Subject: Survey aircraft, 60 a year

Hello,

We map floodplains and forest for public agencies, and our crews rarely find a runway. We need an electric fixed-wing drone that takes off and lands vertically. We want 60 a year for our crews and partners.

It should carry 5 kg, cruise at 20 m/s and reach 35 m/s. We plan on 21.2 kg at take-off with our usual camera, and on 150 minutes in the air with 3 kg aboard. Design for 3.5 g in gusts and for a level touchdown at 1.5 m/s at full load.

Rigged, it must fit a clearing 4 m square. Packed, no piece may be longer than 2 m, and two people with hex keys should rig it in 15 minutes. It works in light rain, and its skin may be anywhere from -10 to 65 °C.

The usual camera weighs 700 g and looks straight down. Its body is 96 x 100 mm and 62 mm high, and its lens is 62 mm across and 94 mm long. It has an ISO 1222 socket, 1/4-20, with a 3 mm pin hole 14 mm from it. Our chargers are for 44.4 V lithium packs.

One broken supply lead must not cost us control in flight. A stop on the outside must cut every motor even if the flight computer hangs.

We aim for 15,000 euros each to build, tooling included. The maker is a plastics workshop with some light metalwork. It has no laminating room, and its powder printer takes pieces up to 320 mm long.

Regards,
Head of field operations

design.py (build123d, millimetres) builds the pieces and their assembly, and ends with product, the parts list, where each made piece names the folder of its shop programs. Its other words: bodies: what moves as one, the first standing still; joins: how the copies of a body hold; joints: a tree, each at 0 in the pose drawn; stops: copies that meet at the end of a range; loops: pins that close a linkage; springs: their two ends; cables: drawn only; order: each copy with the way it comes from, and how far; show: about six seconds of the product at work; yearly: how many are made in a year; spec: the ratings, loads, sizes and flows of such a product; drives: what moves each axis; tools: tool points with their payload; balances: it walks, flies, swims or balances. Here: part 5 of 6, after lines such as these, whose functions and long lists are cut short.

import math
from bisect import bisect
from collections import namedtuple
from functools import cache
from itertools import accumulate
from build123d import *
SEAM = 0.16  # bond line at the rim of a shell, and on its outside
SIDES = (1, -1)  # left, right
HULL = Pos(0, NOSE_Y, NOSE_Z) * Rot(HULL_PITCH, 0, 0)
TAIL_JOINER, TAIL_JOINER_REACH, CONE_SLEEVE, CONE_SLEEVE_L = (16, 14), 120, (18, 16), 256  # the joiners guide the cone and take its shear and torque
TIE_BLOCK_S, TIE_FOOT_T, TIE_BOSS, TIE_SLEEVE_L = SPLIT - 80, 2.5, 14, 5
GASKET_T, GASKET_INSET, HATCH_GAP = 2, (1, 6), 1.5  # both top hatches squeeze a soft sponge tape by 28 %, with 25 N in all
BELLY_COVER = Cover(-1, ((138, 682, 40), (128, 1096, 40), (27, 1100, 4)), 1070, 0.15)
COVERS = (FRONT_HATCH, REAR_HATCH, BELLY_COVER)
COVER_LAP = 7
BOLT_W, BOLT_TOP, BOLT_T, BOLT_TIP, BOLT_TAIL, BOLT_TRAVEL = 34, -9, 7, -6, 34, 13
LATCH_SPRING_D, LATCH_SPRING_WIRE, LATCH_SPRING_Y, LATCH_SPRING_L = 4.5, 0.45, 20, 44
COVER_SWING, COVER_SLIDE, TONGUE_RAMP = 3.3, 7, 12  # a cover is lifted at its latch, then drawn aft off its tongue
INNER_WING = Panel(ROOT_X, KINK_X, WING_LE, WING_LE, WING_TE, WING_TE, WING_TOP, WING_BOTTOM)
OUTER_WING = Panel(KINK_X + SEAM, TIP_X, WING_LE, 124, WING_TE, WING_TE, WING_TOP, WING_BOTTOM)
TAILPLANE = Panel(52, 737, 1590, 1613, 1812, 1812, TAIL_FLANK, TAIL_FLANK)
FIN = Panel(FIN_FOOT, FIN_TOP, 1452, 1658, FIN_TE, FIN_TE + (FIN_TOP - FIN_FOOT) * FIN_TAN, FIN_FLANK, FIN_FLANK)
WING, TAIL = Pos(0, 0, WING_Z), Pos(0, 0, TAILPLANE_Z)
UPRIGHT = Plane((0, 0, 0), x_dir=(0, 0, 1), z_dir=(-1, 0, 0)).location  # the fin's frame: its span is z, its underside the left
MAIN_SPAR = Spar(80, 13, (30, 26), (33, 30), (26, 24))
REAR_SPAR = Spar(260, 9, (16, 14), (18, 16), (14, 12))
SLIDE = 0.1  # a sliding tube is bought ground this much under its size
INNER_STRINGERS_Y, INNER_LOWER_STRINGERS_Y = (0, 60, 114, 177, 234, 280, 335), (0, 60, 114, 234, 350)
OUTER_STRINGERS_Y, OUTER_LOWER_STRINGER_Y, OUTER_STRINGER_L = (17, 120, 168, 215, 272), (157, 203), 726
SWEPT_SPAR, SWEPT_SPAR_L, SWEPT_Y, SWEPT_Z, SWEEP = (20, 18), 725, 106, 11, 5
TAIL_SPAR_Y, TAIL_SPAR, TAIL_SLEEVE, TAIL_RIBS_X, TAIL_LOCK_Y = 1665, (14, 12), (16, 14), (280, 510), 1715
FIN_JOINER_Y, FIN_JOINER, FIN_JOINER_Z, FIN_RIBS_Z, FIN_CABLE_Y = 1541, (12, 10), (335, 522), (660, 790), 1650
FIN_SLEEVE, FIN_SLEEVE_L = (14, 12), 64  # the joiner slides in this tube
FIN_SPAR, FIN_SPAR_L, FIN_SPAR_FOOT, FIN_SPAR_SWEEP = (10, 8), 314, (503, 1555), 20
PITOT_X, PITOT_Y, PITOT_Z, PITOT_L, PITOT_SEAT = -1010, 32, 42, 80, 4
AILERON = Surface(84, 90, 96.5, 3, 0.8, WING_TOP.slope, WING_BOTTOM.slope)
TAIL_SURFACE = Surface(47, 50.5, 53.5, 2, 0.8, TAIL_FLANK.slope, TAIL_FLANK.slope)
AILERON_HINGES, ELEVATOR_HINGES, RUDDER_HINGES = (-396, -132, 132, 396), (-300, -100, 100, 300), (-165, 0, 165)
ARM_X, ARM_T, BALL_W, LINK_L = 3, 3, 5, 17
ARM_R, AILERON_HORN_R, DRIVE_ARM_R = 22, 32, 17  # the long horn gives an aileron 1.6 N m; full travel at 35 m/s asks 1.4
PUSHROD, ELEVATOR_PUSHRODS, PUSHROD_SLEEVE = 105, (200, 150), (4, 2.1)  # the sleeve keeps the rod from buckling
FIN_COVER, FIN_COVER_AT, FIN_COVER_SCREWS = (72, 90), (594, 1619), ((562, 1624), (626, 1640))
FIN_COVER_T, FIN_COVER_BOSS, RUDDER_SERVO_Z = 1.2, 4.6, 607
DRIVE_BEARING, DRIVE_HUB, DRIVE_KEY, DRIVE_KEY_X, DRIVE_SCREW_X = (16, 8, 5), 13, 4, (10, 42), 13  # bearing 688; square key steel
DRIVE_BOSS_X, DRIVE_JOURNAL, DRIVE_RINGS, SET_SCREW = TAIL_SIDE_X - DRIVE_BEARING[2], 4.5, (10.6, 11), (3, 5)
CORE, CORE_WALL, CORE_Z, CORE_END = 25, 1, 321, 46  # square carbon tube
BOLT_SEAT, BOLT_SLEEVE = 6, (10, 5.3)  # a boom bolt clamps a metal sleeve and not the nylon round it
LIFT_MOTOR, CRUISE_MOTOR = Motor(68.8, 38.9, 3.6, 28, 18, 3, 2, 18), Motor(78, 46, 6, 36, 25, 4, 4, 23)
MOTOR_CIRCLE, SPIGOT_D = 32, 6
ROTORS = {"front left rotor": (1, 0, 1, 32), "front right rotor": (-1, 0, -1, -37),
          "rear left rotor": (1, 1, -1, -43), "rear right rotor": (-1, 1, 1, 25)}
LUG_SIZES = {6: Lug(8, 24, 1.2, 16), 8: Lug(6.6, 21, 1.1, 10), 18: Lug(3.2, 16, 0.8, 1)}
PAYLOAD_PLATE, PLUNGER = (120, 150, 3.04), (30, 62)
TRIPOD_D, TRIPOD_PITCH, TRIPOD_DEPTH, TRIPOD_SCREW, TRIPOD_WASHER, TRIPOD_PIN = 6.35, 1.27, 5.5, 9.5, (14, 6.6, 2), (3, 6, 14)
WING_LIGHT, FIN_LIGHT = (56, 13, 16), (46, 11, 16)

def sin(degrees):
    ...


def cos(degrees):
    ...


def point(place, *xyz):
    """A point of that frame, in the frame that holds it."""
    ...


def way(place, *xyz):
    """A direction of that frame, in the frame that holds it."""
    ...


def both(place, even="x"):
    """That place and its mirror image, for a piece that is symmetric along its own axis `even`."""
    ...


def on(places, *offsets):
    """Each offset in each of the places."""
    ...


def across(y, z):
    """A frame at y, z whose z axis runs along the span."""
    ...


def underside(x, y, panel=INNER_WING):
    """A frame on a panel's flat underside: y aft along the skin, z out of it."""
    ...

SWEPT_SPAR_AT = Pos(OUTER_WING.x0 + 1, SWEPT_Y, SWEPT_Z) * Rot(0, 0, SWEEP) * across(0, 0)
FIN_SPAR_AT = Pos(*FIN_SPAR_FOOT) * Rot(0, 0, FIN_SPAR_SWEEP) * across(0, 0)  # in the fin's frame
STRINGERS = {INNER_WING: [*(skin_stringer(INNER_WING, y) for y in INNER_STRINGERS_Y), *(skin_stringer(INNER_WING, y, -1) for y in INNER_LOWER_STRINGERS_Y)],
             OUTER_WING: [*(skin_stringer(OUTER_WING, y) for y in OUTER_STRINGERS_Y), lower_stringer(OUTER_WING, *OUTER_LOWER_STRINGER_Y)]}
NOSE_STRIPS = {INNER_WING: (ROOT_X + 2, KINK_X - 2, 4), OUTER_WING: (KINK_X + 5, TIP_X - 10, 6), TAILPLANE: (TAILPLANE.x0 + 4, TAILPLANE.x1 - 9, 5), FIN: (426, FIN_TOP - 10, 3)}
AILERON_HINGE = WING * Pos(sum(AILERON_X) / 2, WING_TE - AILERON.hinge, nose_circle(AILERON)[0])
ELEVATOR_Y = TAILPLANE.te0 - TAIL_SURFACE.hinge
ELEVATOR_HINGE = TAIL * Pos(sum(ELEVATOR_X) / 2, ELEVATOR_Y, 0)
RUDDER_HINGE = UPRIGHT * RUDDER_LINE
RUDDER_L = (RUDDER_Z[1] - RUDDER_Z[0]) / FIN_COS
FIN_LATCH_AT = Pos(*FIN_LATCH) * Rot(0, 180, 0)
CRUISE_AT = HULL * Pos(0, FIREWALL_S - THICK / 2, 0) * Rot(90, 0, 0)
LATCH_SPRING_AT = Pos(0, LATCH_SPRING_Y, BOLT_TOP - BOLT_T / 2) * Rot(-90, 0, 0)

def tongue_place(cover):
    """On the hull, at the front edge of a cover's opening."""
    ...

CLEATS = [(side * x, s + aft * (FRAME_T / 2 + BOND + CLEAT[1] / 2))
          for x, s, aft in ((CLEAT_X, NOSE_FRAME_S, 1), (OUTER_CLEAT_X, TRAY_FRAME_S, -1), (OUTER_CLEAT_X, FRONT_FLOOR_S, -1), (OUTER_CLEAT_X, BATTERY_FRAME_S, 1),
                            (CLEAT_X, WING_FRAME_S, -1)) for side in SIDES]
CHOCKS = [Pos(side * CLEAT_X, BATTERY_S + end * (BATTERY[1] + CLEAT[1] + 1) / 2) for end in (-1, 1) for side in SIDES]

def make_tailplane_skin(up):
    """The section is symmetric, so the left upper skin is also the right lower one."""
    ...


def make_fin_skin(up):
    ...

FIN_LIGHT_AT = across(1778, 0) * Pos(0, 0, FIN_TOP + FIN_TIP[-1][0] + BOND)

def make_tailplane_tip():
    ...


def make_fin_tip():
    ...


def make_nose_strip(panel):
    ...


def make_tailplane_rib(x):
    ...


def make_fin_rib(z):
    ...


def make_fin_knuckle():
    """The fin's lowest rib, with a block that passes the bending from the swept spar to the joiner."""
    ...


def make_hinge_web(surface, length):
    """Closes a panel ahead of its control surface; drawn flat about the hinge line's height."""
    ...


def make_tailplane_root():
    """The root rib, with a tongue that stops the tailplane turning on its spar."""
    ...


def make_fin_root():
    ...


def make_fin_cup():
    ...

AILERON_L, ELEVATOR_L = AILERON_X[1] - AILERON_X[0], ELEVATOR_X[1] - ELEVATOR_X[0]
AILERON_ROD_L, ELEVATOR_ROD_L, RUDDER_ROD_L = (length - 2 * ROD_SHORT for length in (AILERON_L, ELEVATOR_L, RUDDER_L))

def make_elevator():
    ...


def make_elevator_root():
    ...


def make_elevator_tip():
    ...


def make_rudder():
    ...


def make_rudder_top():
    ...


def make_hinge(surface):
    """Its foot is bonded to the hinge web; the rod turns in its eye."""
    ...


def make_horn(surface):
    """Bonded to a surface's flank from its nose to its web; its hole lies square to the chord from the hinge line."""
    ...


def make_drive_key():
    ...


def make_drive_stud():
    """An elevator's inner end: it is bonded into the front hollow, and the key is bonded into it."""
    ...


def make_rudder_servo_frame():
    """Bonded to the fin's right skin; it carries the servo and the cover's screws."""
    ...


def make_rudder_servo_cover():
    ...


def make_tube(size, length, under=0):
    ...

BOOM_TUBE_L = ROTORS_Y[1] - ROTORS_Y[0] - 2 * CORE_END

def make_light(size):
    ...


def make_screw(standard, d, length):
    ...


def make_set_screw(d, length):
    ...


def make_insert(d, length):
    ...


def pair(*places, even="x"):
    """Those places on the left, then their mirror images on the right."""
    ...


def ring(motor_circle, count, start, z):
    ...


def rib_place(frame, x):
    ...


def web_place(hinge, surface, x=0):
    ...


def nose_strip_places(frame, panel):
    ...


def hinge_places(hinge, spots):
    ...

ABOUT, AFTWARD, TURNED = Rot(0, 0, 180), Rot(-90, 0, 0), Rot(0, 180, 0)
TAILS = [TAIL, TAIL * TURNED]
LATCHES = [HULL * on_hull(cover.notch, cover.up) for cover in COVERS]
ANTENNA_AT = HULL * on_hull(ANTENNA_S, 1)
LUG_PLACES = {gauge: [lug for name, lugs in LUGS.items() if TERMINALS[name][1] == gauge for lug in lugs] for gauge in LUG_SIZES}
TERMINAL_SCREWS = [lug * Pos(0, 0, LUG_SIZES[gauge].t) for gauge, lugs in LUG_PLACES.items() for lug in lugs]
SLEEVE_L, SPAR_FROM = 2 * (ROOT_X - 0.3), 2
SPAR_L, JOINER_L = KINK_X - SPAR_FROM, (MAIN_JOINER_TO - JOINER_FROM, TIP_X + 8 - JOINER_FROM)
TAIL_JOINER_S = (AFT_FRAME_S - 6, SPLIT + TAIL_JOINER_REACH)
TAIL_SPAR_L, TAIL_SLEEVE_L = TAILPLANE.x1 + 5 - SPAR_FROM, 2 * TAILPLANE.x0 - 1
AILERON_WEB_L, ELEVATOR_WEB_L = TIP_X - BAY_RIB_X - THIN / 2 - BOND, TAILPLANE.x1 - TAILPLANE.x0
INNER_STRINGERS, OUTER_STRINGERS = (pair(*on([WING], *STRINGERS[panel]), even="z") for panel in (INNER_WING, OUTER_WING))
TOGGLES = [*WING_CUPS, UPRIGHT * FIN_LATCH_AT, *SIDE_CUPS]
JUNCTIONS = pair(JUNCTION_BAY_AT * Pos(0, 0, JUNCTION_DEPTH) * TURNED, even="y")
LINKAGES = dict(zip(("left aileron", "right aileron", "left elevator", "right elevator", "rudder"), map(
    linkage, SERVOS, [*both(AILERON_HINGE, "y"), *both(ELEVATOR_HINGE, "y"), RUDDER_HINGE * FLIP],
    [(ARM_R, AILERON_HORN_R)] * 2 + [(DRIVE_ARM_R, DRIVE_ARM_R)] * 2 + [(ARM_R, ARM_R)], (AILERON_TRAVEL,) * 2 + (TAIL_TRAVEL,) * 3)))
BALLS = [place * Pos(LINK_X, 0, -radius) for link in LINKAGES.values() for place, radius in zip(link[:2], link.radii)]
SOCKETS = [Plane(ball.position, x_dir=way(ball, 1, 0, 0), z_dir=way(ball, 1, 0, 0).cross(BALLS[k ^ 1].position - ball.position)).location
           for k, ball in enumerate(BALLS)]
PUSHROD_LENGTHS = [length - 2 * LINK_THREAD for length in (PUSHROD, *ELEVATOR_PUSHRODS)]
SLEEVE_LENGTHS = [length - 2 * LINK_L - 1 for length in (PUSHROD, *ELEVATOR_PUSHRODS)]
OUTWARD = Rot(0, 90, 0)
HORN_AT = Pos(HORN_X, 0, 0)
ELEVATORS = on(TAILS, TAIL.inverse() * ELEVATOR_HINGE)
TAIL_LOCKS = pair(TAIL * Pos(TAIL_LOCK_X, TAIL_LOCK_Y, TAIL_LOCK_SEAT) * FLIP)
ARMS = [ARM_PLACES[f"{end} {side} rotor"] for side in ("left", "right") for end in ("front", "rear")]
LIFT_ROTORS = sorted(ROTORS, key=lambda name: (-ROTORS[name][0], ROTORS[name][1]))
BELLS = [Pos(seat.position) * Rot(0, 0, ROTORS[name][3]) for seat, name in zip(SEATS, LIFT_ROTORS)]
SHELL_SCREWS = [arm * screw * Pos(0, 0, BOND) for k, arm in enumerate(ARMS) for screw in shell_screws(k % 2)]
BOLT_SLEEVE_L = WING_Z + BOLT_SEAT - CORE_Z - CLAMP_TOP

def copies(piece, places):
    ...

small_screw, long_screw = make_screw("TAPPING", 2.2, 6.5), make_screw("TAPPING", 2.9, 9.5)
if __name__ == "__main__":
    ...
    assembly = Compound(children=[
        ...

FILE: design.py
        *copies(make_set_screw(*SET_SCREW), pair(TAIL * Pos(DRIVE_SCREW_X, ELEVATOR_Y + DRIVE_KEY / 2 + SET_SCREW[1]) * AFTWARD)),  # Set screw with thread lock
        *copies(make_insert(3, 4), TAIL_LOCKS),  # Lock insert
        *copies(make_screw("ISO7380", 3, 12), TAIL_LOCKS),  # Lock screw with locking patch

        *copies(make_tailplane_skin(1), TAILS),  # Tailplane skin A
        *copies(make_tailplane_skin(-1), TAILS),  # Tailplane skin B
        *copies(make_tube(TAIL_SPAR, TAIL_SPAR_L, SLIDE), on(TAILS, across(TAIL_SPAR_Y, 0) * Pos(0, 0, SPAR_FROM))),  # Tailplane spar
        *copies(make_tailplane_root(), TAILS),  # Tailplane root
        *copies(make_tailplane_rib(TAIL_RIBS_X[0]), [rib_place(tail, TAIL_RIBS_X[0]) for tail in TAILS]),  # First tailplane rib
        *copies(make_tailplane_rib(TAIL_RIBS_X[1]), [rib_place(tail, TAIL_RIBS_X[1]) for tail in TAILS]),  # Second tailplane rib
        *copies(make_hinge_web(TAIL_SURFACE, ELEVATOR_WEB_L), pair(web_place(TAIL * Pos(TAILPLANE.x0 + ELEVATOR_WEB_L / 2, ELEVATOR_Y), TAIL_SURFACE))),  # Elevator web
        *copies(make_tailplane_tip(), TAILS),  # Tailplane tip
        *copies(make_nose_strip(TAILPLANE), on(TAILS, *nose_strip_places(Location(), TAILPLANE))),  # Tailplane nose strip
        *copies(make_elevator(), ELEVATORS),  # Elevator
        *copies(make_elevator_root(), ELEVATORS),  # Elevator root
        *copies(make_elevator_tip(), ELEVATORS),  # Elevator tip
        *copies(make_tube((TAIL_SURFACE.rod, 0), ELEVATOR_ROD_L), pair(ELEVATOR_HINGE * OUTWARD * Pos(0, 0, -ELEVATOR_ROD_L / 2))),  # Elevator rod
        *copies(make_drive_stud(), on(TAILS, Pos(0, ELEVATOR_Y))),  # Drive stud
        *copies(make_drive_key(), on(TAILS, Pos(0, ELEVATOR_Y))),  # Drive key
        *copies(make_hinge(TAIL_SURFACE), [*pair(*hinge_places(ELEVATOR_HINGE, ELEVATOR_HINGES)), *hinge_places(RUDDER_HINGE, RUDDER_HINGES)]),  # Tail hinge

        UPRIGHT * make_fin_skin(-1),  # Left fin skin-1
        UPRIGHT * make_fin_skin(1),  # Right fin skin-1
        Pos(0, FIN_JOINER_Y, FIN_JOINER_Z[0]) * make_tube(FIN_JOINER, FIN_JOINER_Z[1] - FIN_JOINER_Z[0], SLIDE),  # Fin joiner-1
        UPRIGHT * make_fin_root(),  # Fin root-1
        UPRIGHT * make_fin_knuckle(),  # Fin knuckle-1
        UPRIGHT * FIN_SPAR_AT * make_tube(FIN_SPAR, FIN_SPAR_L),  # Fin spar-1
        *copies(make_nose_strip(FIN), nose_strip_places(UPRIGHT, FIN)),  # Fin nose strip
        rib_place(UPRIGHT, FIN_RIBS_Z[0]) * make_fin_rib(FIN_RIBS_Z[0]),  # Lower fin rib-1
        rib_place(UPRIGHT, FIN_RIBS_Z[1]) * make_fin_rib(FIN_RIBS_Z[1]),  # Upper fin rib-1
        web_place(RUDDER_HINGE, TAIL_SURFACE) * make_hinge_web(TAIL_SURFACE, RUDDER_L),  # Rudder web-1
        UPRIGHT * make_fin_tip(),  # Fin tip-1
        UPRIGHT * FIN_LIGHT_AT * make_light(FIN_LIGHT),  # Fin light-1
        UPRIGHT * FIN_LATCH_AT * make_fin_cup(),  # Fin latch cup-1
        UPRIGHT * make_rudder_servo_frame(),  # Rudder servo frame-1
        UPRIGHT * make_rudder_servo_cover(),  # Rudder servo cover-1
        *copies(small_screw, [UPRIGHT * underside(*at, FIN) * Pos(0, 0, FIN_COVER_T + SEAM) for at in FIN_COVER_SCREWS]),  # Fin cover screw
        RUDDER_HINGE * make_rudder(),  # Rudder-1
        RUDDER_HINGE * make_rudder_top(),  # Rudder top-1
        RUDDER_HINGE * OUTWARD * Pos(0, 0, -RUDDER_ROD_L / 2) * make_tube((TAIL_SURFACE.rod, 0), RUDDER_ROD_L),  # Rudder rod-1
        LINKAGES["rudder"].horn * HORN_AT * ABOUT * make_horn(TAIL_SURFACE),  # Rudder horn-1
    ])


# ================================================================ the product

GREY, BLACK, DARK, RAW = "#b9cdd4 paint", "black plastic", "#3a3b3d plastic", "white plastic"
LAMINATE, ALUMINIUM = "phenolic laminate", "aluminium 6061-T6"
SIDE_NAMES = ("Left", "Right")
COVER_NAMES = ("Front", "Rear", "Belly")
COVER_PIECES = ("Front hatch", "Rear hatch", "Belly cover")


def made(material, finish, *names):
    return {name: {"folder": name.lower().replace(" ", "_"), "material": material, "finish": finish} for name in names}


def bought(name, grams, finish=BLACK, material="ABS", **more):
    return {"bought": name, "grams": grams, "finish": finish, "material": material, **more}


def carbon(size, length, slides=False, takes=False):
    """slides: ground to slide in another tube; takes: another tube slides in its bore."""
    name = f"carbon fibre tube {size[0] - SLIDE * slides:g} x {size[1]} x {length:.0f}" if size[1] else f"carbon fibre rod {size[0]} x {length:.0f}"
    return bought(name + ", outside ground h9" * slides + ", bore H9" * takes, round(1.55e-3 * math.pi / 4 * (size[0] ** 2 - size[1] ** 2) * length, 1), material="carbon fibre")


def xyz(v):
    return [round(c, 4) + 0 for c in v]


def thread(d, pitch, start, end, male=False):
    return {"male": male, "d": d, "pitch": pitch, "from": xyz(start), "to": xyz(end)}


def tapped(d, pitch, places, depth):
    return [thread(d, pitch, place.position, point(place, 0, 0, depth)) for place in places]


def motor_pieces(kind, motor, name, grams):
    top = motor.h + motor.hub
    seats = tapped(motor.screw, {3: 0.5, 4: 0.7}[motor.screw], ring(motor.circle, motor.screws, 90, top), -motor.hub - 6)
    return {f"{kind} stator": bought(name, grams[0], "copper", ALUMINIUM, threads=tapped(4, 0.7, ring(MOTOR_CIRCLE, 4, 45, 0), 7)),
            f"{kind} bell": bought(name, grams[1], "black paint", ALUMINIUM, threads=seats),
            f"{kind} bearing": bought(name, 4, "steel", "bearing steel 100Cr6")}


def handed(*names):
    return [f"{side} {name}" for name in names for side in SIDE_NAMES]


SERVO_NAME = "thin wing servo 8.4 V 2 A 1.1 Nm with steel gears and position encoder"
SWITCH_NAME = ("bidirectional solid-state battery switch 60 V 200 A with pre-charge, voltage matching, overcurrent trip, current sensor, "
               "auxiliary outlet 10 A ahead of the trip and keyed anti-spark plug 180 A")
LUG_NAMES = {6: "Cable lug", 8: "Drive cable lug", 18: "Control cable lug"}
pieces = {
    **made("ASA", GREY, "Lower hull shell", "Upper hull shell", "Tailplane skin A", "Tailplane skin B",
           *handed("cone shell", "fin skin", "inner upper skin", "inner lower skin", "outer upper skin", "outer lower skin"),
           *(f"{end} arm {half} shell" for end in ("Front", "Rear") for half in ("upper", "lower"))),
    **made("ASA", BLACK, *COVER_PIECES),
    **made("PA12", DARK, "Aileron", "Aileron end A", "Aileron end B", "Elevator", "Elevator root", "Elevator tip", "Rudder", "Rudder top"),
    **made("PA12", GREY, *handed("front fairing", "rear fairing", "wing tip", "cone latch cup", "hatch keeper"), "Tailplane tip", "Fin tip", "Tail end", "Tail cover",
           "Front saddle", "Rear saddle", "Wing latch cup", "Fin latch cup", "Latch bolt", "Crown tie block", "Keel tie block", *(f"{name} latch housing" for name in COVER_NAMES)),
    **made("PA12", BLACK, *(f"{name} {part}" for name in COVER_NAMES for part in ("striker", "cover tongue")), "Antenna bezel",
           "Nose collar", "Pitot mast", "Rudder servo cover", "Aileron horn", "Rudder horn", "Drive stud"),
    **made("PA12", RAW, "Tray cleat", "Battery chock", "Power board carrier", "Regulator carrier", "Bus bar stand", "Socket holder", "Fin knuckle",
           "Front hard point", "Rear hard point", "Junction frame", "Aileron servo frame",
           "Rudder servo frame", "Aileron hinge", "Tail hinge", "Tailplane root", "Fin root", *handed("spar socket"), "Arm former", "Drip cup", "Terminal cover",
           "Inner nose strip", "Outer nose strip", "Tailplane nose strip", "Fin nose strip", "Crown tie", "Keel tie"),
    **made("ASA", BLACK, "Battery tray", "Nose frame", "Tray frame", "Front floor frame", "Battery frame", "Wing frame", "Rear floor frame", "Rear frame",
           "Aft frame", "Joint frame", "Cone front frame", "Cone frame", "Root rib", "Inner rib", "Kink rib", "Outer root rib", "First outer rib",
           "Second outer rib", "Third outer rib", "First tailplane rib", "Second tailplane rib", "Lower fin rib", "Upper fin rib", "Aileron bay rib",
           "Aileron web", "Elevator web", "Rudder web", "Front sill", "Rear sill", "Belly sill", "Front side frame", "Rear side frame", "Front cover bow", "Rear cover bow",
           "Side seam strip", "Crown seam strip", "Keel seam strip", "Inner stringer", "Junction stringer", "Hard point stringer", "Outer stringer", "Tray rib"),
    **made(LAMINATE, BLACK, "Firewall", "Spar carrier", "Payload deck", "Payload deck rib", "Avionics deck", "Junction cover", "Aileron servo cover"),
    **made(ALUMINIUM, "aluminium", "Short tongue", "Long tongue"),
    **made(ALUMINIUM, "black anodised", "Leg beam", "Payload rail", "Payload plate", "Boom clamp", "Motor seat", "Drive arm", "Lift propeller washer", "Nose propeller washer"),
    **made("aluminium 7075-T6", "black anodised", "Leg"),
    **made("copper", "tin", "Bus bar"),
    **made("stainless steel 304", "stainless steel", "Latch spring"),
    **made("FR4", "green plastic", "Power board", "Regulator board", "Junction board"),

    "Main sleeve": carbon(MAIN_SPAR.sleeve, SLEEVE_L, takes=True), "Rear sleeve": carbon(REAR_SPAR.sleeve, SLEEVE_L, takes=True),
    "Main spar": carbon(MAIN_SPAR.tube, SPAR_L, True, True), "Rear spar": carbon(REAR_SPAR.tube, SPAR_L, True, True),
    "Main joiner": carbon(MAIN_SPAR.joiner, JOINER_L[0], True), "Outer spar": carbon(REAR_SPAR.joiner, JOINER_L[1], True),
    "Swept spar": carbon(SWEPT_SPAR, SWEPT_SPAR_L), "Fin spar": carbon(FIN_SPAR, FIN_SPAR_L),
    **{name: carbon(PUSHROD_SLEEVE, length) for name, length in zip(("Pushrod sleeve", *handed("elevator pushrod sleeve")), SLEEVE_LENGTHS)},
    "Tail joiner": carbon(TAIL_JOINER, TAIL_JOINER_S[1] - TAIL_JOINER_S[0], True), "Tail sleeve": carbon(TAIL_SLEEVE, TAIL_SLEEVE_L, takes=True),
    "Tailplane spar": carbon(TAIL_SPAR, TAIL_SPAR_L, True), "Fin joiner": carbon(FIN_JOINER, FIN_JOINER_Z[1] - FIN_JOINER_Z[0], True),
    "Fin sleeve": carbon(FIN_SLEEVE, FIN_SLEEVE_L, takes=True), "Cone sleeve": carbon(CONE_SLEEVE, CONE_SLEEVE_L, takes=True),
    "Aileron rod": carbon((AILERON.rod, 0), AILERON_ROD_L), "Elevator rod": carbon((TAIL_SURFACE.rod, 0), ELEVATOR_ROD_L),
    "Rudder rod": carbon((TAIL_SURFACE.rod, 0), RUDDER_ROD_L),
    "Boom tube": bought(f"square carbon fibre tube {CORE} x {CORE} x {CORE_WALL}, {BOOM_TUBE_L} long", 180, material="carbon fibre"),

    **motor_pieces("Lift", LIFT_MOTOR, "brushless outrunner motor 200 KV 44.4 V 65 A, sensorless", (235, 142)),
    **motor_pieces("Cruise", CRUISE_MOTOR, "brushless outrunner motor 120 KV 44.4 V 70 A", (395, 237)),
    "Propeller encoder": bought("absolute magnetic shaft encoder 5 V, 12 bit", 4),
    "Lift controller": bought("brushless motor controller ESC 12S 80 A with heat sink, current limit and braking cut-back at 53 V", 85, "dark grey paint", ALUMINIUM),
    "Cruise controller": bought("brushless motor controller ESC 12S 100 A with heat sink, current limit, braking cut-back at 53 V, encoder input and propeller parking", 125, "dark grey paint", ALUMINIUM),
    "Anticlockwise propeller": bought("carbon propeller 22 x 8 inch, anticlockwise", 48, "#2a2a2c plastic", "carbon fibre"),
    "Clockwise propeller": bought("carbon propeller 22 x 8 inch, clockwise", 48, "#2a2a2c plastic", "carbon fibre"),
    "Nose propeller": bought("carbon propeller 28 x 20 inch", 135, BLACK, "carbon fibre"),
    "Servo": bought(SERVO_NAME, 25, "black paint", ALUMINIUM),
    "Servo arm": bought(SERVO_NAME, 3, "red paint", ALUMINIUM,
                        threads=[thread(2, 0.4, (ARM_X, 0, -r), (ARM_X + ARM_T, 0, -r)) for r in (ARM_R, DRIVE_ARM_R)]),
    "Link ball": bought("ball link M2", 0.4, "brass", "brass C360"),
    "Link socket": bought("ball link M2", 0.4, material="PA6", threads=[thread(2, 0.4, (0, 8, 0), (0, LINK_L, 0))]),
    "Toggle latch": bought("flush toggle latch with safety catch", 18, "stainless steel", "stainless steel 304"),
    "Root socket": bought("wing connector socket, 2 power contacts 150 A and 9 signal contacts", 16, material="PA6"),
    "Root plug": bought("wing connector plug, 2 power contacts 150 A and 9 signal contacts", 16, material="PA6"),
    "Signal socket": bought("connector socket, 9 contacts 5 A", 5, material="PA6"),
    "Signal plug": bought("connector plug, 9 contacts 5 A", 5, material="PA6"),
    "Boom socket": bought("blind-mate boom connector socket, 2 power contacts 150 A and 3 signal contacts, side exit", 15, material="PA6"),
    "Boom plug": bought("blind-mate boom connector plug, 2 power contacts 150 A and 3 signal contacts, side exit", 15, material="PA6"),
    "Fin socket": bought("connector socket, 5 contacts 5 A", 2, material="PA6"),
    "Fin plug": bought("connector plug, 5 contacts 5 A", 2, material="PA6"),
    **{name: bought("keyed motor connector pair, 3 contacts 70 A", 5, material="PA6") for name in ("Motor socket", "Motor plug")},
    **{name: bought("keyed connector pair, 2 power contacts 70 A and 2 signal contacts", 5, material="PA6") for name in ("Controller socket", "Controller plug")},
    "Battery switch": bought(SWITCH_NAME, 89, "black paint", ALUMINIUM),
    "Battery plug": bought(SWITCH_NAME, 14, material="PA6"),
    **{LUG_NAMES[gauge]: bought(f"crimp ring lug DIN 46234 5-{LUG_SIZES[gauge].mm2}, M5, for {gauge} AWG, tinned copper", grams, "tin", "copper")
       for gauge, grams in ((6, 5), (8, 2.5), (18, 0.8))},
    "Fuse holder": bought("sealed in-line fuse holder with mini blade fuse 58 V 7.5 A", 8, material="PA6"),
    "Battery": bought("lithium polymer battery pack 12S 44.4 V 17 Ah with common-port protection board and thermistor", 3000, "#30343a plastic"),  # 34 Ah as a pair
    "Battery strap": bought("hook and loop strap 20 mm", 12, material="fabric", flexible=True),
    "Autopilot": bought("autopilot flight controller with IMU, barometer, two supply inlets and three servo rails, 8 V 3 W", 75),
    **{f"{name} hatch gasket": bought(f"self-adhesive semi-closed-cell EPDM sponge sealing tape, 4 kPa, {GASKET_T} thick, cut to length", 3, "black foam", "foam") for name in COVER_NAMES[:2]},
    "Autopilot pad": bought("self-adhesive damping foam pad", 2, "grey foam", "foam"),
    "RTK receiver": bought("RTK GNSS receiver module 8 V 1 W", 40),
    "Radio": bought("radio modem for control and telemetry 8 V 5 W", 70, "black paint", ALUMINIUM),
    "Link antenna": bought("self-adhesive dipole antenna with coaxial lead", 6),
    "Antenna": bought("GNSS antenna with compass and latching power and stop button, 5 V", 45, "#c9ccce plastic"),
    "Camera": bought("mapping camera 61 MP with 35 mm lens, 8 V 6 W", 700, "black paint", ALUMINIUM,
                     threads=[thread(TRIPOD_D, TRIPOD_PITCH, (0, 0, 0), (0, 0, -TRIPOD_DEPTH))]),
    "Camera screw with thread lock": bought("button head screw 1/4-20 UNC x 3/8 with nylon locking patch", 4, "stainless steel", "stainless steel 304",
                                            threads=[thread(TRIPOD_D, TRIPOD_PITCH, (0, 0, 0), (0, 0, -TRIPOD_SCREW), True)]),
    "Camera washer": bought("washer 14 x 6.6 x 2", 1.9, "stainless steel", "stainless steel 304"),
    **{name: bought("large washer ISO 7093 M5", 1.5, "stainless steel", "stainless steel 304") for name in ("Leg washer", "Boom washer")},
    "Bolt sleeve": bought(f"spacer sleeve {BOLT_SLEEVE[0]} x {BOLT_SLEEVE[1]} x {BOLT_SLEEVE_L}", 3.1, "stainless steel", "stainless steel 304"),
    "Tie sleeve": bought(f"spacer sleeve {BOLT_SLEEVE[0]} x {BOLT_SLEEVE[1]} x {TIE_SLEEVE_L}", 2.2, "stainless steel", "stainless steel 304"),
    "Drive key": bought(f"parallel key DIN 6885 B {DRIVE_KEY} x {DRIVE_KEY} x {DRIVE_KEY_X[1] - DRIVE_KEY_X[0]}", 4, "stainless steel", "stainless steel 316"),
    "Index plunger": bought("index plunger M6 x 0.75, pin 3", 8, "black plastic", "stainless steel 304",
                            threads=[thread(6, 0.75, (0, 0, 0), (0, 0, PAYLOAD_PLATE[2] - 0.1), True)]),
    "Pitot tube": bought(f"pitot-static tube 6 x {PITOT_L}", 6, "black paint", ALUMINIUM),
    "Airspeed sensor": bought("airspeed differential pressure sensor 8 V 0.1 W", 6),
    "Left wing light": bought("LED navigation light, red, 8 V 1.5 W", 9, "#e0281e plastic", "PC"),
    "Right wing light": bought("LED navigation light, green, 8 V 1.5 W", 9, "#2fa84a plastic", "PC"),
    "Fin light": bought("LED beacon light, red, 8 V 1.5 W", 7, "#e0281e plastic", "PC"),

    # Thread lock is a drop of medium-strength anaerobic adhesive, put on at assembly
    **{name: {"bought": size} for size, names in {
        "TAPPING 2.2x6.5": ("Junction screw", "Cover screw", "Servo screw", "Fin cover screw"),
        "TAPPING 2.9x9.5": ("Tray screw", "Board screw", "Stand screw", "Toggle screw", "Tail cover screw", "Terminal cover screw", "Arm shell screw"),
        "ISO2338 3x6": ("Camera pin",), "ISO2338 3x8": ("Latch pin",), "ISO10511 M2": ("Horn nut",), "MAGNET 6x3": ("Encoder magnet",),
        "BEARING 688": ("Drive bearing inner ring", "Drive bearing outer ring"), "ISO4026 M3x5": ("Set screw with thread lock",),
        "INSERT M3x4": ("Lock insert",), "ISO7380 M3x12": ("Lock screw with locking patch",),
        "INSERT M5x7": ("Tie insert",), "ISO7380 M5x12": ("Tie screw with locking patch",),
        "ISO4762 M2x8": ("Arm screw with thread lock",), "ISO4762 M2x12": ("Horn screw",), "ISO4762 M3x16": ("Pinch screw with thread lock",),
        "ISO7380 M3x20": ("Lift propeller screw with thread lock",), "ISO4762 M5x20": ("Boom bolt with thread lock",), "ISO7380 M3x10": ("Rail screw with thread lock",),
        "ISO7380 M4x8": ("Cruise motor screw with thread lock",), "ISO7380 M4x10": ("Lift motor screw with thread lock",), "ISO7380 M4x25": ("Nose propeller screw with thread lock",),
        "ISO7380 M5x8": ("Terminal screw with thread lock",), "ISO7380 M5x20": ("Leg bolt with thread lock",),
        **{f"ROD M2x{length}": (name,) for length, name in zip(PUSHROD_LENGTHS, ("Pushrod", "Left elevator pushrod", "Right elevator pushrod"))},
    }.items() for name in names},
}


def lot(name, k, count=1):
    """The k-th lot of `count` copies of a piece, from 0."""
    return [f"{name}-{k * count + n + 1}" for n in range(count)]


def nth(k, *names):
    return [f"{name}-{k + 1}" for name in names]


def nose_strips(name, panel, k=0):
    return lot(f"{name} nose strip", k, NOSE_STRIPS[panel][2])


LIFT_PROPELLERS = ("Anticlockwise propeller-1", "Clockwise propeller-1", "Clockwise propeller-2", "Anticlockwise propeller-2")
PUSHROD_COPIES = ("Pushrod-1", "Pushrod-2", "Left elevator pushrod-1", "Right elevator pushrod-1", "Pushrod-3")
SLEEVE_COPIES = [name.replace("-", " sleeve-") for name in PUSHROD_COPIES]
SURFACE_COPIES = (*(nth(k, "Aileron", "Aileron rod", "Aileron horn") for k in (0, 1)),
                  *(nth(k, "Elevator", "Elevator rod", "Drive stud", "Drive key", "Drive arm", "Set screw with thread lock", "Drive bearing inner ring") for k in (0, 1)),
                  nth(0, "Rudder", "Rudder rod", "Rudder horn"))
# The other lengths of each surface, and the end of the first at which each goes on
SURFACE_ENDS = (*({f"Aileron end A-{k + 1}": 1, f"Aileron end B-{k + 1}": -1} for k in (0, 1)),
                *({f"Elevator tip-{k + 1}": side, f"Elevator root-{k + 1}": -side} for k, side in enumerate(SIDES)), {"Rudder top-1": 1})
LATCH_NAMES = ("front hatch latch", "rear hatch latch", "belly cover latch")

# ---------------------------------------------------------------- bodies, joints and drives
bodies, joints, loops, drives, stops, springs = {"airframe": ["Lower hull shell-1"]}, [], [], [], [], []


def hinge(name, parent, place, axis, **more):
    joints.append({"name": name, "type": "hinge", "on": parent, "moves": name, "at": xyz(place.position), "axis": xyz(axis), **more})


# With the full payload a front rotor hovers at 82 N and 2.0 N m; at its peak it gives 124 N
for k, name in enumerate(LIFT_ROTORS):
    bodies[name] = [*nth(k, "Lift bell", "Lift propeller washer"), LIFT_PROPELLERS[k], *lot("Lift propeller screw with thread lock", k, 2)]
    hinge(name, "airframe", BELLS[k], (0, 0, ROTORS[name][2]))
    drives.append({"joint": name, "by": nth(k, "Lift stator", "Lift bell"), "rated": 2.2, "peak": 3.0, "speed": 6 * 7700})  # the peak is at 65 A, for 60 s
bodies["nose propeller"] = [*nth(0, "Cruise bell", "Encoder magnet", "Nose propeller", "Nose propeller washer"), *lot("Nose propeller screw with thread lock", 0, 4)]
hinge("nose propeller", "airframe", CRUISE_AT, way(CRUISE_AT, 0, 0, 1))
# The nose propeller takes 2.1 N m at 20 m/s, 3.6 to 5.1 at 35 m/s and 4,300 to 4,600 rpm, and the peak, at 70 A, in a full climb
drives.append({"joint": "nose propeller", "by": nth(0, "Cruise stator", "Cruise bell"), "rated": 4.0, "peak": 5.5, "speed": 6 * 4600})

for k, (name, link) in enumerate(LINKAGES.items()):
    axis = way(link.arm, 1, 0, 0) if name == "rudder" else (1, 0, 0)
    balls = lot("Link ball", k, 2)
    bodies[name] = [*SURFACE_COPIES[k], *SURFACE_ENDS[k], balls[1], *nth(k, "Horn screw", "Horn nut")]
    bodies[f"{name} servo"] = [*nth(k, "Servo arm", "Arm screw with thread lock"), balls[0]]
    bodies[f"{name} link"] = [PUSHROD_COPIES[k], SLEEVE_COPIES[k], *lot("Link socket", k, 2)]
    hinge(name, "airframe", link.horn, axis, range=list(link.travel))
    hinge(f"{name} servo", "airframe", link.arm, axis)
    hinge(f"{name} link", f"{name} servo", BALLS[2 * k], axis)
    loops.append({"between": [f"{name} link", name], "at": xyz(BALLS[2 * k + 1].position), "axis": xyz(axis)})
    ratio = link.radii[1] / link.radii[0]
    drives.append({"joint": name, "by": nth(k, "Servo", "Servo arm"), "rated": round(0.55 * ratio, 2), "peak": round(1.1 * ratio, 2), "speed": round(400 / ratio)})  # the peak is the stall torque

for k, (name, place) in enumerate(zip(LATCH_NAMES, LATCHES)):
    bodies[name] = nth(k, "Latch bolt")
    joints.append({"name": name, "type": "slide", "on": "airframe", "moves": name, "at": xyz(point(place, 0, 0, BOLT_TOP)),
                   "axis": xyz(way(place, 0, 1, 0)), "range": [0, BOLT_TRAVEL]})
    stops += [{"joint": name, "at": at, "between": nth(k, "Latch bolt", "Latch pin")} for at in (0, BOLT_TRAVEL)]
    seat = place * LATCH_SPRING_AT
    springs.append({"copy": f"Latch spring-{k + 1}", "from": [name, xyz(seat.position)], "to": ["airframe", xyz(point(seat, 0, 0, LATCH_SPRING_L))]})

# ---------------------------------------------------------------- joins
joins = []


def join(these, those, how="glue"):
    """Joins each of these copies to each of those."""
    joins.extend([a, b, how] for a in ([these] if isinstance(these, str) else these) for b in ([those] if isinstance(those, str) else those))


# Plugs, tubes, ties and latch tongues cure with their joint pushed home, which takes up the tolerances
# Each spar and hinge rod is bonded at one place only and slides in its other ribs or bosses, so that skins and surfaces are free to grow in the heat
HULL_SHELLS, CONE_SHELLS, FIN_SKINS = nth(0, "Lower hull shell", "Upper hull shell"), nth(0, *handed("cone shell")), nth(0, *handed("fin skin"))
FLOOR_FRAMES = nth(0, "Front floor frame", "Rear floor frame", "Tray frame")
RING_FRAMES = nth(0, "Nose frame", "Battery frame", "Aft frame", "Wing frame", "Rear frame", "Joint frame")
SIDE_FRAMES = [nth(k, "Front side frame", "Rear side frame") for k in (0, 1)]
for halves in (HULL_SHELLS, CONE_SHELLS, FIN_SKINS):
    join(*halves)
join(HULL_SHELLS, [*RING_FRAMES, *SIDE_FRAMES[0], *SIDE_FRAMES[1], *lot("Side seam strip", 0, 2), "Nose collar-1"])
join("Firewall-1", nth(0, "Nose collar", "Propeller encoder"))
join("Cruise bell-1", "Encoder magnet-1")
join("Belly cover-1", nth(0, "Front cover bow", "Rear cover bow"))
for k in (0, 1):
    join(nth(k, "Front sill", "Rear sill"), HULL_SHELLS[1])
    join(nth(k, "Belly sill"), [HULL_SHELLS[0], "Wing frame-1"])
    join(nth(k, "Rear sill"), "Rear frame-1")
    join(SIDE_FRAMES[k], nth(k, "Spar carrier", "Rear sill", "Belly sill"))
    join(nth(k, "Battery switch", "Fuse holder", "Tray rib"), "Battery tray-1")
    join(nth(k, "Drip cup"), f"{COVER_NAMES[k]} latch housing-1")
join(HULL_SHELLS[0], [*FLOOR_FRAMES, "Belly latch housing-1"])
join(HULL_SHELLS[1], nth(0, "Front latch housing", "Rear latch housing", "Antenna bezel", "Front hatch gasket", "Rear hatch gasket", *handed("hatch keeper", "front fairing")))
join("Antenna bezel-1", "Antenna-1")
for k, name in enumerate(COVER_NAMES):
    join(f"{COVER_PIECES[k]}-1", nth(0, f"{name} striker", f"{name} cover tongue"))
    join(f"Latch pin-{k + 1}", f"{name} latch housing-1")
join("Leg beam-1", [FLOOR_FRAMES[0], "Battery frame-1"])
join("Leg beam-2", [FLOOR_FRAMES[1], "Rear frame-1"])
for k, frame in enumerate(nth(0, "Nose frame", "Tray frame", "Front floor frame", "Battery frame", "Wing frame")):
    join(frame, lot("Tray cleat", k, 2))
join("Battery tray-1", [*nth(0, "Power board carrier", "Bus bar stand", "Cruise controller"), *lot("Battery chock", 0, len(CHOCKS))])
join(lot("Battery strap", 0, 2), lot("Battery", 0, 2), "tie")  # the straps close by hook and loop
join(lot("Spar carrier", 0, 2), nth(0, "Wing frame", "Rear frame", "Payload deck", "Avionics deck", "Main sleeve", "Rear sleeve"))
join("Avionics deck-1", [*nth(0, "Autopilot pad", "RTK receiver", "Radio"), *lot("Regulator carrier", 0, 4)])
join("Payload deck-1", lot("Payload deck rib", 0, 2))
join("Rear frame-1", "Link antenna-1")
join("Payload plate-1", "Camera pin-1")
join("Autopilot pad-1", "Autopilot-1")
join(lot("Tail joiner", 0, 2), nth(0, "Aft frame", "Joint frame"))
join("Joint frame-1", ["Signal socket-3", *lot("Long tongue", 0, 2)])
join(CONE_SHELLS, nth(0, "Cone front frame", "Cone frame", "Crown seam strip", "Keel seam strip", "Tail end"))
join("Cone front frame-1", ["Signal plug-3", *lot("Cone sleeve", 0, 2)])
for k, (name, shell) in enumerate(zip(("Crown", "Keel"), HULL_SHELLS[::-1])):
    join(f"{name} tie block-1", [shell, "Joint frame-1", *nth(k, "Tie sleeve")])
    join(f"{name} tie-1", f"{name} seam strip-1")
    join(f"{name} tie-1", nth(k, "Tie insert"), "press")
join("Tail end-1", ["Tail sleeve-1", "Fin sleeve-1", "Short tongue-5", "Fin socket-1", *lot("Drive bearing outer ring", 0, 2)])
join("Tail end-1", lot("Lock insert", 0, 2), "press")

OUTER_RIBS = ("Outer root rib", "First outer rib", "Second outer rib", "Third outer rib")
TAIL_RIBS = ("Tailplane root", "First tailplane rib", "Second tailplane rib", "Tailplane tip")
INNER_STRINGER_COPIES, OUTER_STRINGER_COPIES = ([lot(name, k, len(STRINGERS[panel])) for k in (0, 1)]
                                                for name, panel in (("Inner stringer", INNER_WING), ("Outer stringer", OUTER_WING)))
for k, side in enumerate(SIDE_NAMES):
    inner, outer = (nth(0, f"{side} {panel} lower skin", f"{side} {panel} upper skin") for panel in ("inner", "outer"))
    tail, ribs = nth(k, "Tailplane skin A", "Tailplane skin B"), [*nth(k, "Root rib", "Kink rib"), *lot("Inner rib", k, 2)]
    tongues, cups, tip = lot("Short tongue", k, 2), lot("Wing latch cup", k, 2), f"{side} wing tip-1"
    for halves, name, panel in ((inner, "Inner", INNER_WING), (outer, "Outer", OUTER_WING), (tail, "Tailplane", TAILPLANE)):
        join(*halves)
        join(halves, nose_strips(name, panel, k))
    for skins, stringers, upper in ((inner, INNER_STRINGER_COPIES[k], len(INNER_STRINGERS_Y)), (outer, OUTER_STRINGER_COPIES[k], len(OUTER_STRINGERS_Y))):
        join(skins[1], stringers[:upper])
        join(skins[0], stringers[upper:])
    join(f"{side} front fairing-1", ["Main sleeve-1", *nth(k, "Root socket")])
    join(f"{side} rear fairing-1", ["Rear sleeve-1", f"{side} front fairing-1", tongues[0]])  # along the hull it is free to grow in the heat
    join(CONE_SHELLS[k], f"{side} cone latch cup-1")

    join(ribs, inner)
    join(nth(k, "Front hard point"), [*inner, *nth(k, "Main spar")])
    join(nth(k, "Rear hard point"), [*inner, *nth(k, "Rear spar")])
    join(inner[0], [cups[0], *nth(k, "Junction frame", "Socket holder", "Junction stringer", "Hard point stringer")])
    join(nth(k, "Socket holder"), nth(k, "Boom socket"))
    for point_, sleeve in zip(nth(k, "Front hard point", "Rear hard point"), lot("Bolt sleeve", k, 2)):
        join(point_, sleeve)
    join(ribs[0], nth(k, "Root plug"))
    join(ribs[1], [tongues[1], *nth(k, "Signal socket")])

    join([*nth(k, *OUTER_RIBS), tip], outer)
    join(nth(k, "Outer root rib"), nth(k, "Outer spar", "Main joiner", "Swept spar"))
    join(f"{side} spar socket-1", nth(k, "Outer root rib", "Main joiner", "Swept spar"))
    join(nth(k, "Aileron web", "Aileron bay rib"), outer)
    join(nth(k, "Aileron web"), [*nth(k, *OUTER_RIBS[1:]), *lot("Aileron hinge", k, 4)])
    join(outer[0], [cups[1], *nth(k, "Aileron servo frame")])
    join(nth(k, "Outer root rib"), nth(k, "Signal plug"))
    join(tip, f"{side} wing light-1")
    join(nth(k, "Aileron"), nth(k, "Aileron rod", "Aileron horn"))

    join(nth(k, *TAIL_RIBS), tail)
    join(nth(k, "Tailplane root"), nth(k, "Tailplane spar"))
    join(nth(k, "Elevator web"), [*tail, *nth(k, *TAIL_RIBS[:2]), *lot("Tail hinge", k, 4)])
    join(nth(k, "Elevator"), nth(k, "Elevator rod"))
    join(nth(k, "Elevator root"), nth(k, "Drive stud"))
    join(nth(k, "Drive stud"), nth(k, "Drive key"))
    join(nth(k, "Drive arm"), nth(k, "Drive bearing inner ring"))  # retaining compound

    join(nth(k, "Boom tube"), [*nth(k, "Front saddle", "Rear saddle", "Boom plug"), *lot("Motor socket", k, 2), *lot("Controller socket", k, 2), *lot("Lift controller", k, 2), *lot("Motor seat", k, 2)])
    join(nth(k, "Boom tube"), lot("Boom clamp", k, 2), "clamp")
    for end, former in zip(("Front", "Rear"), lot("Arm former", k, 2)):
        join(nth(k, f"{end} arm upper shell"), [former, *nth(k, f"{end} saddle")])
for k, pushrod in enumerate(PUSHROD_COPIES):  # the sockets are locked once the surface is centred
    join(pushrod, [SLEEVE_COPIES[k], *lot("Link socket", k, 2)])
for surface, ends in zip(SURFACE_COPIES, SURFACE_ENDS):
    join(surface[0], ends)
join("Right outer upper skin-1", "Pitot mast-1")
join("Pitot mast-1", "Pitot tube-1")
join("Junction frame-3", nth(0, "Right outer lower skin", "Airspeed sensor"))
RUDDER_HINGE_COPIES = lot("Tail hinge", 0, 11)[8:]
join(FIN_SKINS, nth(0, "Fin root", "Fin knuckle", "Lower fin rib", "Upper fin rib", "Rudder web", "Fin tip", "Rudder servo frame") + nose_strips("Fin", FIN))
join("Fin root-1", nth(0, "Fin joiner", "Fin plug"))
join("Fin knuckle-1", nth(0, "Fin joiner", "Fin spar"))
join(FIN_SKINS[0], "Fin latch cup-1")
join("Fin tip-1", "Fin light-1")
join("Rudder web-1", RUDDER_HINGE_COPIES)
join("Rudder-1", nth(0, "Rudder rod", "Rudder horn"))

# ---------------------------------------------------------------- order of assembly
UP, AFT, LEFT = Vector(0, 0, 1), Vector(0, 1, 0), Vector(1, 0, 0)
HULL_UP, HULL_AFT = way(HULL, 0, 0, 1), way(HULL, 0, 1, 0)


def listed(these):
    return [these] if isinstance(these, str) else list(these)


def first(these):
    return {"put": listed(these)}


def put(these, direction, travel):
    return {"put": listed(these), "from": xyz(direction), "travel": travel}

def lead(these, *moves, **more):
    return {"put": listed(these), "path": [xyz(move) for move in moves], **more}


def group(name, *steps):
    return {"group": name, "steps": list(steps)}


def normal(place):
    return way(place, 0, 0, 1)


def fit_latch(k):
    aft, out = way(LATCHES[k], 0, 1, 0), normal(LATCHES[k])
    return group(LATCH_NAMES[k], first(f"{COVER_NAMES[k]} latch housing-1"), put(nth(k, "Latch spring"), -aft, 80),
                 put(nth(k, "Latch bolt"), -aft, 60), put(nth(k, "Latch pin", *["Drip cup"] * (COVERS[k].up > 0)), -out, 20))


def close_toggle(k):
    return [put(nth(k, "Toggle latch"), normal(TOGGLES[k]), 40), put(lot("Toggle screw", k, 2), normal(TOGGLES[k]), 40)]


def build_pushrod(k):
    ends = [[f"Link socket-{n + 1}", f"Link ball-{n + 1}"] for n in (2 * k, 2 * k + 1)]
    along = way(SOCKETS[2 * k], 0, 1, 0)
    return group(f"link {k + 1}", first(PUSHROD_COPIES[k]), put(SLEEVE_COPIES[k], along, 190), put(ends[0], -along, 20), put(ends[1], along, 20))


def hook_up(k):
    out = way(BALLS[2 * k], 1, 0, 0)
    return [build_pushrod(k), put(f"@link {k + 1}", out, 12), put(nth(k, "Arm screw with thread lock"), out, 12), put(nth(k, "Horn screw"), -out, 16), put(nth(k, "Horn nut"), out, 8)]


def build_surface(name, k, hinges, place, length):
    surface, pin, fitting = SURFACE_COPIES[k][:3]
    span = way(LINKAGES[name].horn, 1, 0, 0)
    return [group(f"hinged {name}", first(surface), *(put(end, way(place, side, 0, 0), 20) for end, side in SURFACE_ENDS[k].items()),
                  put(hinges, -way(place, 0, 1, 0), 30), put(pin, span, length + 10),
                  *([put(piece, -span, 40) for piece in SURFACE_COPIES[k][2:4]] if "elevator" in name else [put(fitting, -normal(LINKAGES[name].horn), 40)])),
            put(f"@hinged {name}", AFT, 120)]


def lay_stringers(names, places, k):
    return [put(name, way(place, 0, 1, 0), 30) for name, place in zip(names[k], places[k * len(names[k]):])]


def build_boom(k):
    steps = [first(nth(k, "Boom tube"))]
    for rear, end in enumerate(("Front", "Rear")):
        n, out = 2 * k + rear, AFT * (2 * rear - 1)
        steps += [put(nth(n, "Boom clamp"), out, 600), put(nth(n, "Pinch screw with thread lock"), -UP, 30), put(nth(k, f"{end} saddle"), out, 720),
                  put(nth(n, "Arm former"), out, 80), put(nth(n, "Lift controller"), -UP, 30), put(nth(n, "Motor seat"), out, 60),
                  put(nth(n, "Motor socket", "Motor plug"), way(ARMS[n], 1, 0, 0), 30), put(nth(n, "Controller socket", "Controller plug"), -LEFT * SIDES[k], 30),
                  put([*nth(n, "Lift stator", "Lift bell"), *lot("Lift bearing", n, 2)], UP, 60), put(lot("Lift motor screw with thread lock", n, 4), -UP, 30),
                  put(nth(k, f"{end} arm upper shell"), UP, 90), put(nth(k, f"{end} arm lower shell"), -UP, 60),
                  *(put(screw, normal(place), 20) for screw, place in zip(lot("Arm shell screw", n, 4), SHELL_SCREWS[4 * n:]))]
    return group(f"boom {k + 1}", *steps, put(nth(k, "Boom plug"), UP, 40))


def build_inner_wing(k):
    side, out, under = SIDE_NAMES[k], LEFT * SIDES[k], normal(JUNCTIONS[k])
    return group(f"inner wing {k + 1}", first(nth(k, "Main spar")), put(nth(k, "Root rib"), -out, 200), put(nth(k, "Root plug"), -out, 200),
                 *(put(rib, out, 480) for rib in lot("Inner rib", k, 2)), put(nth(k, "Rear spar"), out, 800),
                 put(nth(k, "Front hard point", "Rear hard point"), out, 200),
                 group(f"kink rib {k + 1}", first(nth(k, "Kink rib")), put(lot("Short tongue", k, 2)[1], -out, 60), put(nth(k, "Signal socket"), out, 30)),
                 put(f"@kink rib {k + 1}", out, 40), *lay_stringers(INNER_STRINGER_COPIES, INNER_STRINGERS, k),
                 put(nth(k, "Junction stringer", "Hard point stringer"), under, 30), put(nose_strips("Inner", INNER_WING, k), -AFT, 30),
                 group(f"inner skin {k + 1}", first(f"{side} inner lower skin-1"), put([lot("Wing latch cup", k, 2)[0], *nth(k, "Junction frame", "Socket holder")], -under, 40),
                       put(nth(k, "Boom socket"), UP, 30)),
                 put(f"@inner skin {k + 1}", -UP, 100), put(f"{side} inner upper skin-1", UP, 100),
                 put(nth(k, "Junction board"), under, 40), put(lot("Junction screw", k, 4), under, 40),
                 put(nth(k, "Junction cover"), under, 30), put(lot("Cover screw", 2 * k, 4), under, 30),
                 put(lot("Bolt sleeve", k, 2), UP, 60), build_boom(k), put(f"@boom {k + 1}", -UP, 150), put(lot("Boom washer", k, 2), UP, 60), put(lot("Boom bolt with thread lock", k, 2), UP, 80))


def build_outer_wing(k):
    side, out, under = SIDE_NAMES[k], LEFT * SIDES[k], normal(JUNCTIONS[k])
    pitot = [put("Pitot mast-1", UP, 60), put("Pitot tube-1", -AFT, 60), put("Airspeed sensor-1", under, 40), put("Junction cover-3", under, 30), put(lot("Cover screw", 4, 4), under, 30)] * k
    return group(f"outer wing {k + 1}", first(nth(k, "Outer spar")), *(put(nth(k, rib), out, 1000) for rib in OUTER_RIBS), put(f"{side} spar socket-1", UP, 60),
                 put(nth(k, "Swept spar"), -normal(both(SWEPT_SPAR_AT)[k]), SWEPT_SPAR_L + 10),
                 put(nth(k, "Main joiner"), -out, 450), put(nth(k, "Signal plug"), -out, 200), put(f"{side} wing tip-1", out, 40),
                 put(nth(k, "Aileron web"), AFT, 120), *lay_stringers(OUTER_STRINGER_COPIES, OUTER_STRINGERS, k), put(nose_strips("Outer", OUTER_WING, k), -AFT, 30),
                 group(f"outer skin {k + 1}", first(f"{side} outer lower skin-1"),
                       put([lot("Wing latch cup", k, 2)[1], *nth(k, "Aileron servo frame"), *["Junction frame-3"] * k], -under, 40)),
                 put(f"@outer skin {k + 1}", -UP, 100), put(nth(k, "Aileron bay rib"), UP, 60), put(f"{side} outer upper skin-1", UP, 100),
                 put(f"{side} wing light-1", out, 20), *pitot,
                 *build_surface(f"{side.lower()} aileron", k, lot("Aileron hinge", k, 4), AILERON_HINGE, AILERON_L),
                 put(nth(k, "Servo", "Servo arm"), under, 40), put(lot("Servo screw", k, 2), under, 40),
                 put(nth(k, "Aileron servo cover"), under, 30), put(lot("Cover screw", 2 * k + 1, 4), under, 30), *hook_up(k))


def build_tailplane(k):
    out, top = LEFT * SIDES[k], UP * SIDES[k]
    return group(f"tailplane {k + 1}", first(nth(k, "Tailplane spar")), *(put(nth(k, rib), out, 760) for rib in TAIL_RIBS), put(nth(k, "Elevator web"), AFT, 80),
                 put(nose_strips("Tailplane", TAILPLANE, k), -AFT, 30), put(nth(k, "Tailplane skin B"), -top, 40), put(nth(k, "Tailplane skin A"), top, 40),
                 *build_surface(f"{SIDE_NAMES[k].lower()} elevator", k + 2, lot("Tail hinge", k, 4), ELEVATOR_HINGE, ELEVATOR_L))


def fit_elevator_drive(k):
    n, out = k + 2, LEFT * SIDES[k]
    steps = hook_up(n)
    return [group(f"elevator drive {k + 1}", first(nth(n, "Servo", "Servo arm")), *steps[:3], put(nth(k, "Drive arm"), -out, 40), *steps[3:]),
            lead(f"@elevator drive {k + 1}", (-DRIVE_JOURNAL - 0.1) * out, -80 * UP), put(lot("Servo screw", n, 2), -UP, 60),
            lead(nth(k, "Drive bearing inner ring", "Drive bearing outer ring"), (DRIVE_BEARING[2] + 0.2) * out, 80 * AFT)]


def close_cover(k):
    """With the bolt drawn back, the tongue is slid under the opening's edge and the cover is swung shut."""
    cover, name = COVERS[k], COVER_NAMES[k]
    front, out = HULL * tongue_place(cover), HULL_UP * cover.up
    bows = ("Front cover bow", "Rear cover bow") * (cover is BELLY_COVER)
    return [group(f"{name} cover", first(f"{COVER_PIECES[k]}-1"), put(nth(0, f"{name} striker", f"{name} cover tongue", *bows), -out, 60)),
            lead(f"@{name} cover", way(front, 0, cos(TONGUE_RAMP), sin(TONGUE_RAMP)) * COVER_SLIDE, 200 * out,
                 turn={"at": xyz(point(front, 0, -COVER_LAP, 0)), "axis": xyz(LEFT * cover.up), "angle": COVER_SWING},
                 aside={f"Latch bolt-{k + 1}": xyz(way(LATCHES[k], 0, 1, 0) * BOLT_TRAVEL)})]


order = [
    first(HULL_SHELLS[0]),
    fit_latch(2), put(f"@{LATCH_NAMES[2]}", HULL_UP, 200), put("Keel tie block-1", HULL_UP, 200), put("Tie sleeve-2", -HULL_UP, 20),
    group("joint frame", first("Joint frame-1"), put(lot("Long tongue", 0, 2), -HULL_AFT, 160), put("Signal socket-3", HULL_AFT, 30)),
    put([*lot("Belly sill", 0, 2), *lot("Side seam strip", 0, 2)], HULL_UP, 200),
    group("nose", first("Nose collar-1"), put("Firewall-1", HULL_AFT, 40)), put("@nose", HULL_UP, 200),
    put("@joint frame", HULL_UP, 300), put([*RING_FRAMES[:3], *FLOOR_FRAMES], HULL_UP, 350),
    put(lot("Leg beam", 0, 2), HULL_UP, 350), put(lot("Tail joiner", 0, 2), HULL_AFT, 200),
    group("wing box", first("Payload deck-1"), put(lot("Payload rail", 0, 2), -HULL_UP, 30), put(lot("Rail screw with thread lock", 0, 4), HULL_UP, 30),
          put(lot("Payload deck rib", 0, 2), HULL_UP, 30),
          *(put(these, LEFT * side, 30) for k, side in enumerate(SIDES) for these in (nth(k, "Spar carrier"), SIDE_FRAMES[k])),
          put("Wing frame-1", -HULL_AFT, 30), put("Rear frame-1", HULL_AFT, 30), put("Link antenna-1", HULL_AFT, 30), put("Avionics deck-1", HULL_UP, 60),
          put([*nth(0, "Autopilot pad", "RTK receiver", "Radio"), *lot("Regulator carrier", 0, 4)], HULL_UP, 30),
          put(["Autopilot-1", *lot("Regulator board", 0, 4)], HULL_UP, 40), put(lot("Board screw", 0, 20)[4:], HULL_UP, 40)),
    put("@wing box", HULL_UP, 350), put(lot("Tray cleat", 0, len(CLEATS)), HULL_UP, 350),
    group("tray", first("Battery tray-1"),
          put([*nth(0, "Power board carrier", "Bus bar stand", "Cruise controller"), *lot("Battery switch", 0, 2), *lot("Battery chock", 0, len(CHOCKS)),
               *lot("Tray rib", 0, 2), *lot("Fuse holder", 0, 2)], HULL_UP, 40),
          put(["Power board-1", *lot("Bus bar", 0, 2)], HULL_UP, 30), put([*lot("Board screw", 0, 4), *lot("Stand screw", 0, 4)], HULL_UP, 40),
          *(put(lot(name, 0, len(LUG_PLACES[gauge])), HULL_UP, 40) for gauge, name in LUG_NAMES.items()), put(lot("Terminal screw with thread lock", 0, len(TERMINAL_SCREWS)), HULL_UP, 40),
          put("Terminal cover-1", HULL_UP, 40), put(lot("Terminal cover screw", 0, 2), HULL_UP, 20)),
    put("@tray", HULL_UP, 300), put(lot("Tray screw", 0, len(CLEATS)), HULL_UP, 300),
    group("cruise motor", first([*nth(0, "Cruise stator", "Cruise bell"), *lot("Cruise bearing", 0, 2)]), put("Encoder magnet-1", HULL_AFT, 20)),
    put("@cruise motor", -HULL_AFT, 80), lead([*lot("Cruise motor screw with thread lock", 0, 4), "Propeller encoder-1"], 40 * HULL_AFT, 250 * HULL_UP),
    group("upper hull", first(HULL_SHELLS[1]), put([*lot("Front sill", 0, 2), *lot("Rear sill", 0, 2)], -HULL_UP, 250),
          fit_latch(0), put(f"@{LATCH_NAMES[0]}", -HULL_UP, 250), fit_latch(1), put(f"@{LATCH_NAMES[1]}", -HULL_UP, 250),
          put("Crown tie block-1", -HULL_UP, 200), put(nth(0, "Tie sleeve", "Front hatch gasket", "Rear hatch gasket"), HULL_UP, 100),
          put(nth(0, "Antenna bezel", *handed("hatch keeper")), HULL_UP, 60), put("Antenna-1", normal(ANTENNA_AT), 40)),
    put("@upper hull", HULL_UP, 300), put(nth(0, "Main sleeve", "Rear sleeve"), LEFT, 360),
]
for k, side in enumerate(SIDE_NAMES):
    out = LEFT * SIDES[k]
    order += [put(f"{side} front fairing-1", out, 80), put(nth(k, "Root socket"), out, 30),
              group(f"rear fairing {k + 1}", first(f"{side} rear fairing-1"), put(lot("Short tongue", k, 2)[0], -out, 100)), put(f"@rear fairing {k + 1}", out, 80),
              put([f"Leg-{k + 1}", f"Leg-{k + 3}"], out, 160)]
order += [put(lot("Leg washer", 0, 8), -HULL_UP, 80), put(lot("Leg bolt with thread lock", 0, 8), -HULL_UP, 80)]
for k in (0, 1):
    out = LEFT * SIDES[k]
    order += [build_inner_wing(k), put(f"@inner wing {k + 1}", out, 200), *close_toggle(2 * k),
              build_outer_wing(k), put(f"@outer wing {k + 1}", out, 170), *close_toggle(2 * k + 1)]
order += [
    group("tail cone", first(CONE_SHELLS[0]), put(nth(0, "Crown seam strip", "Keel seam strip"), -LEFT, 60), put(nth(0, "Crown tie", "Keel tie", "Cone frame", "Left cone latch cup"), -LEFT, 220),
          put("Tie insert-1", HULL_UP, 20), put("Tie insert-2", -HULL_UP, 20), put("Cone front frame-1", -HULL_AFT, 60),
          put(["Signal plug-3", *lot("Cone sleeve", 0, 2)], -HULL_AFT, 270),
          group("tail end", first("Tail end-1"), put("Tail sleeve-1", LEFT, 120), put("Short tongue-5", -UP, 150), put(nth(0, "Fin socket", "Fin sleeve"), UP, 80),
                put(lot("Lock insert", 0, 2), -UP, 20), *fit_elevator_drive(1), *fit_elevator_drive(0),
                put("Tail cover-1", -UP, 60), put(lot("Tail cover screw", 0, 2), -UP, 40)),
          put("@tail end", -LEFT, 120),
          group("right cone", first(CONE_SHELLS[1]), put("Right cone latch cup-1", LEFT, 100)), put("@right cone", -LEFT, 120)),
    put("@tail cone", HULL_AFT, 280), *close_toggle(5), *close_toggle(6),
    put("Tie screw with locking patch-1", HULL_UP, 30), put("Tie screw with locking patch-2", -HULL_UP, 30),
    build_tailplane(0), put("@tailplane 1", LEFT, 70), build_tailplane(1), put("@tailplane 2", -LEFT, 70),
    put(lot("Lock screw with locking patch", 0, 2), -UP, 30), put(lot("Set screw with thread lock", 0, 2), AFT, 50),
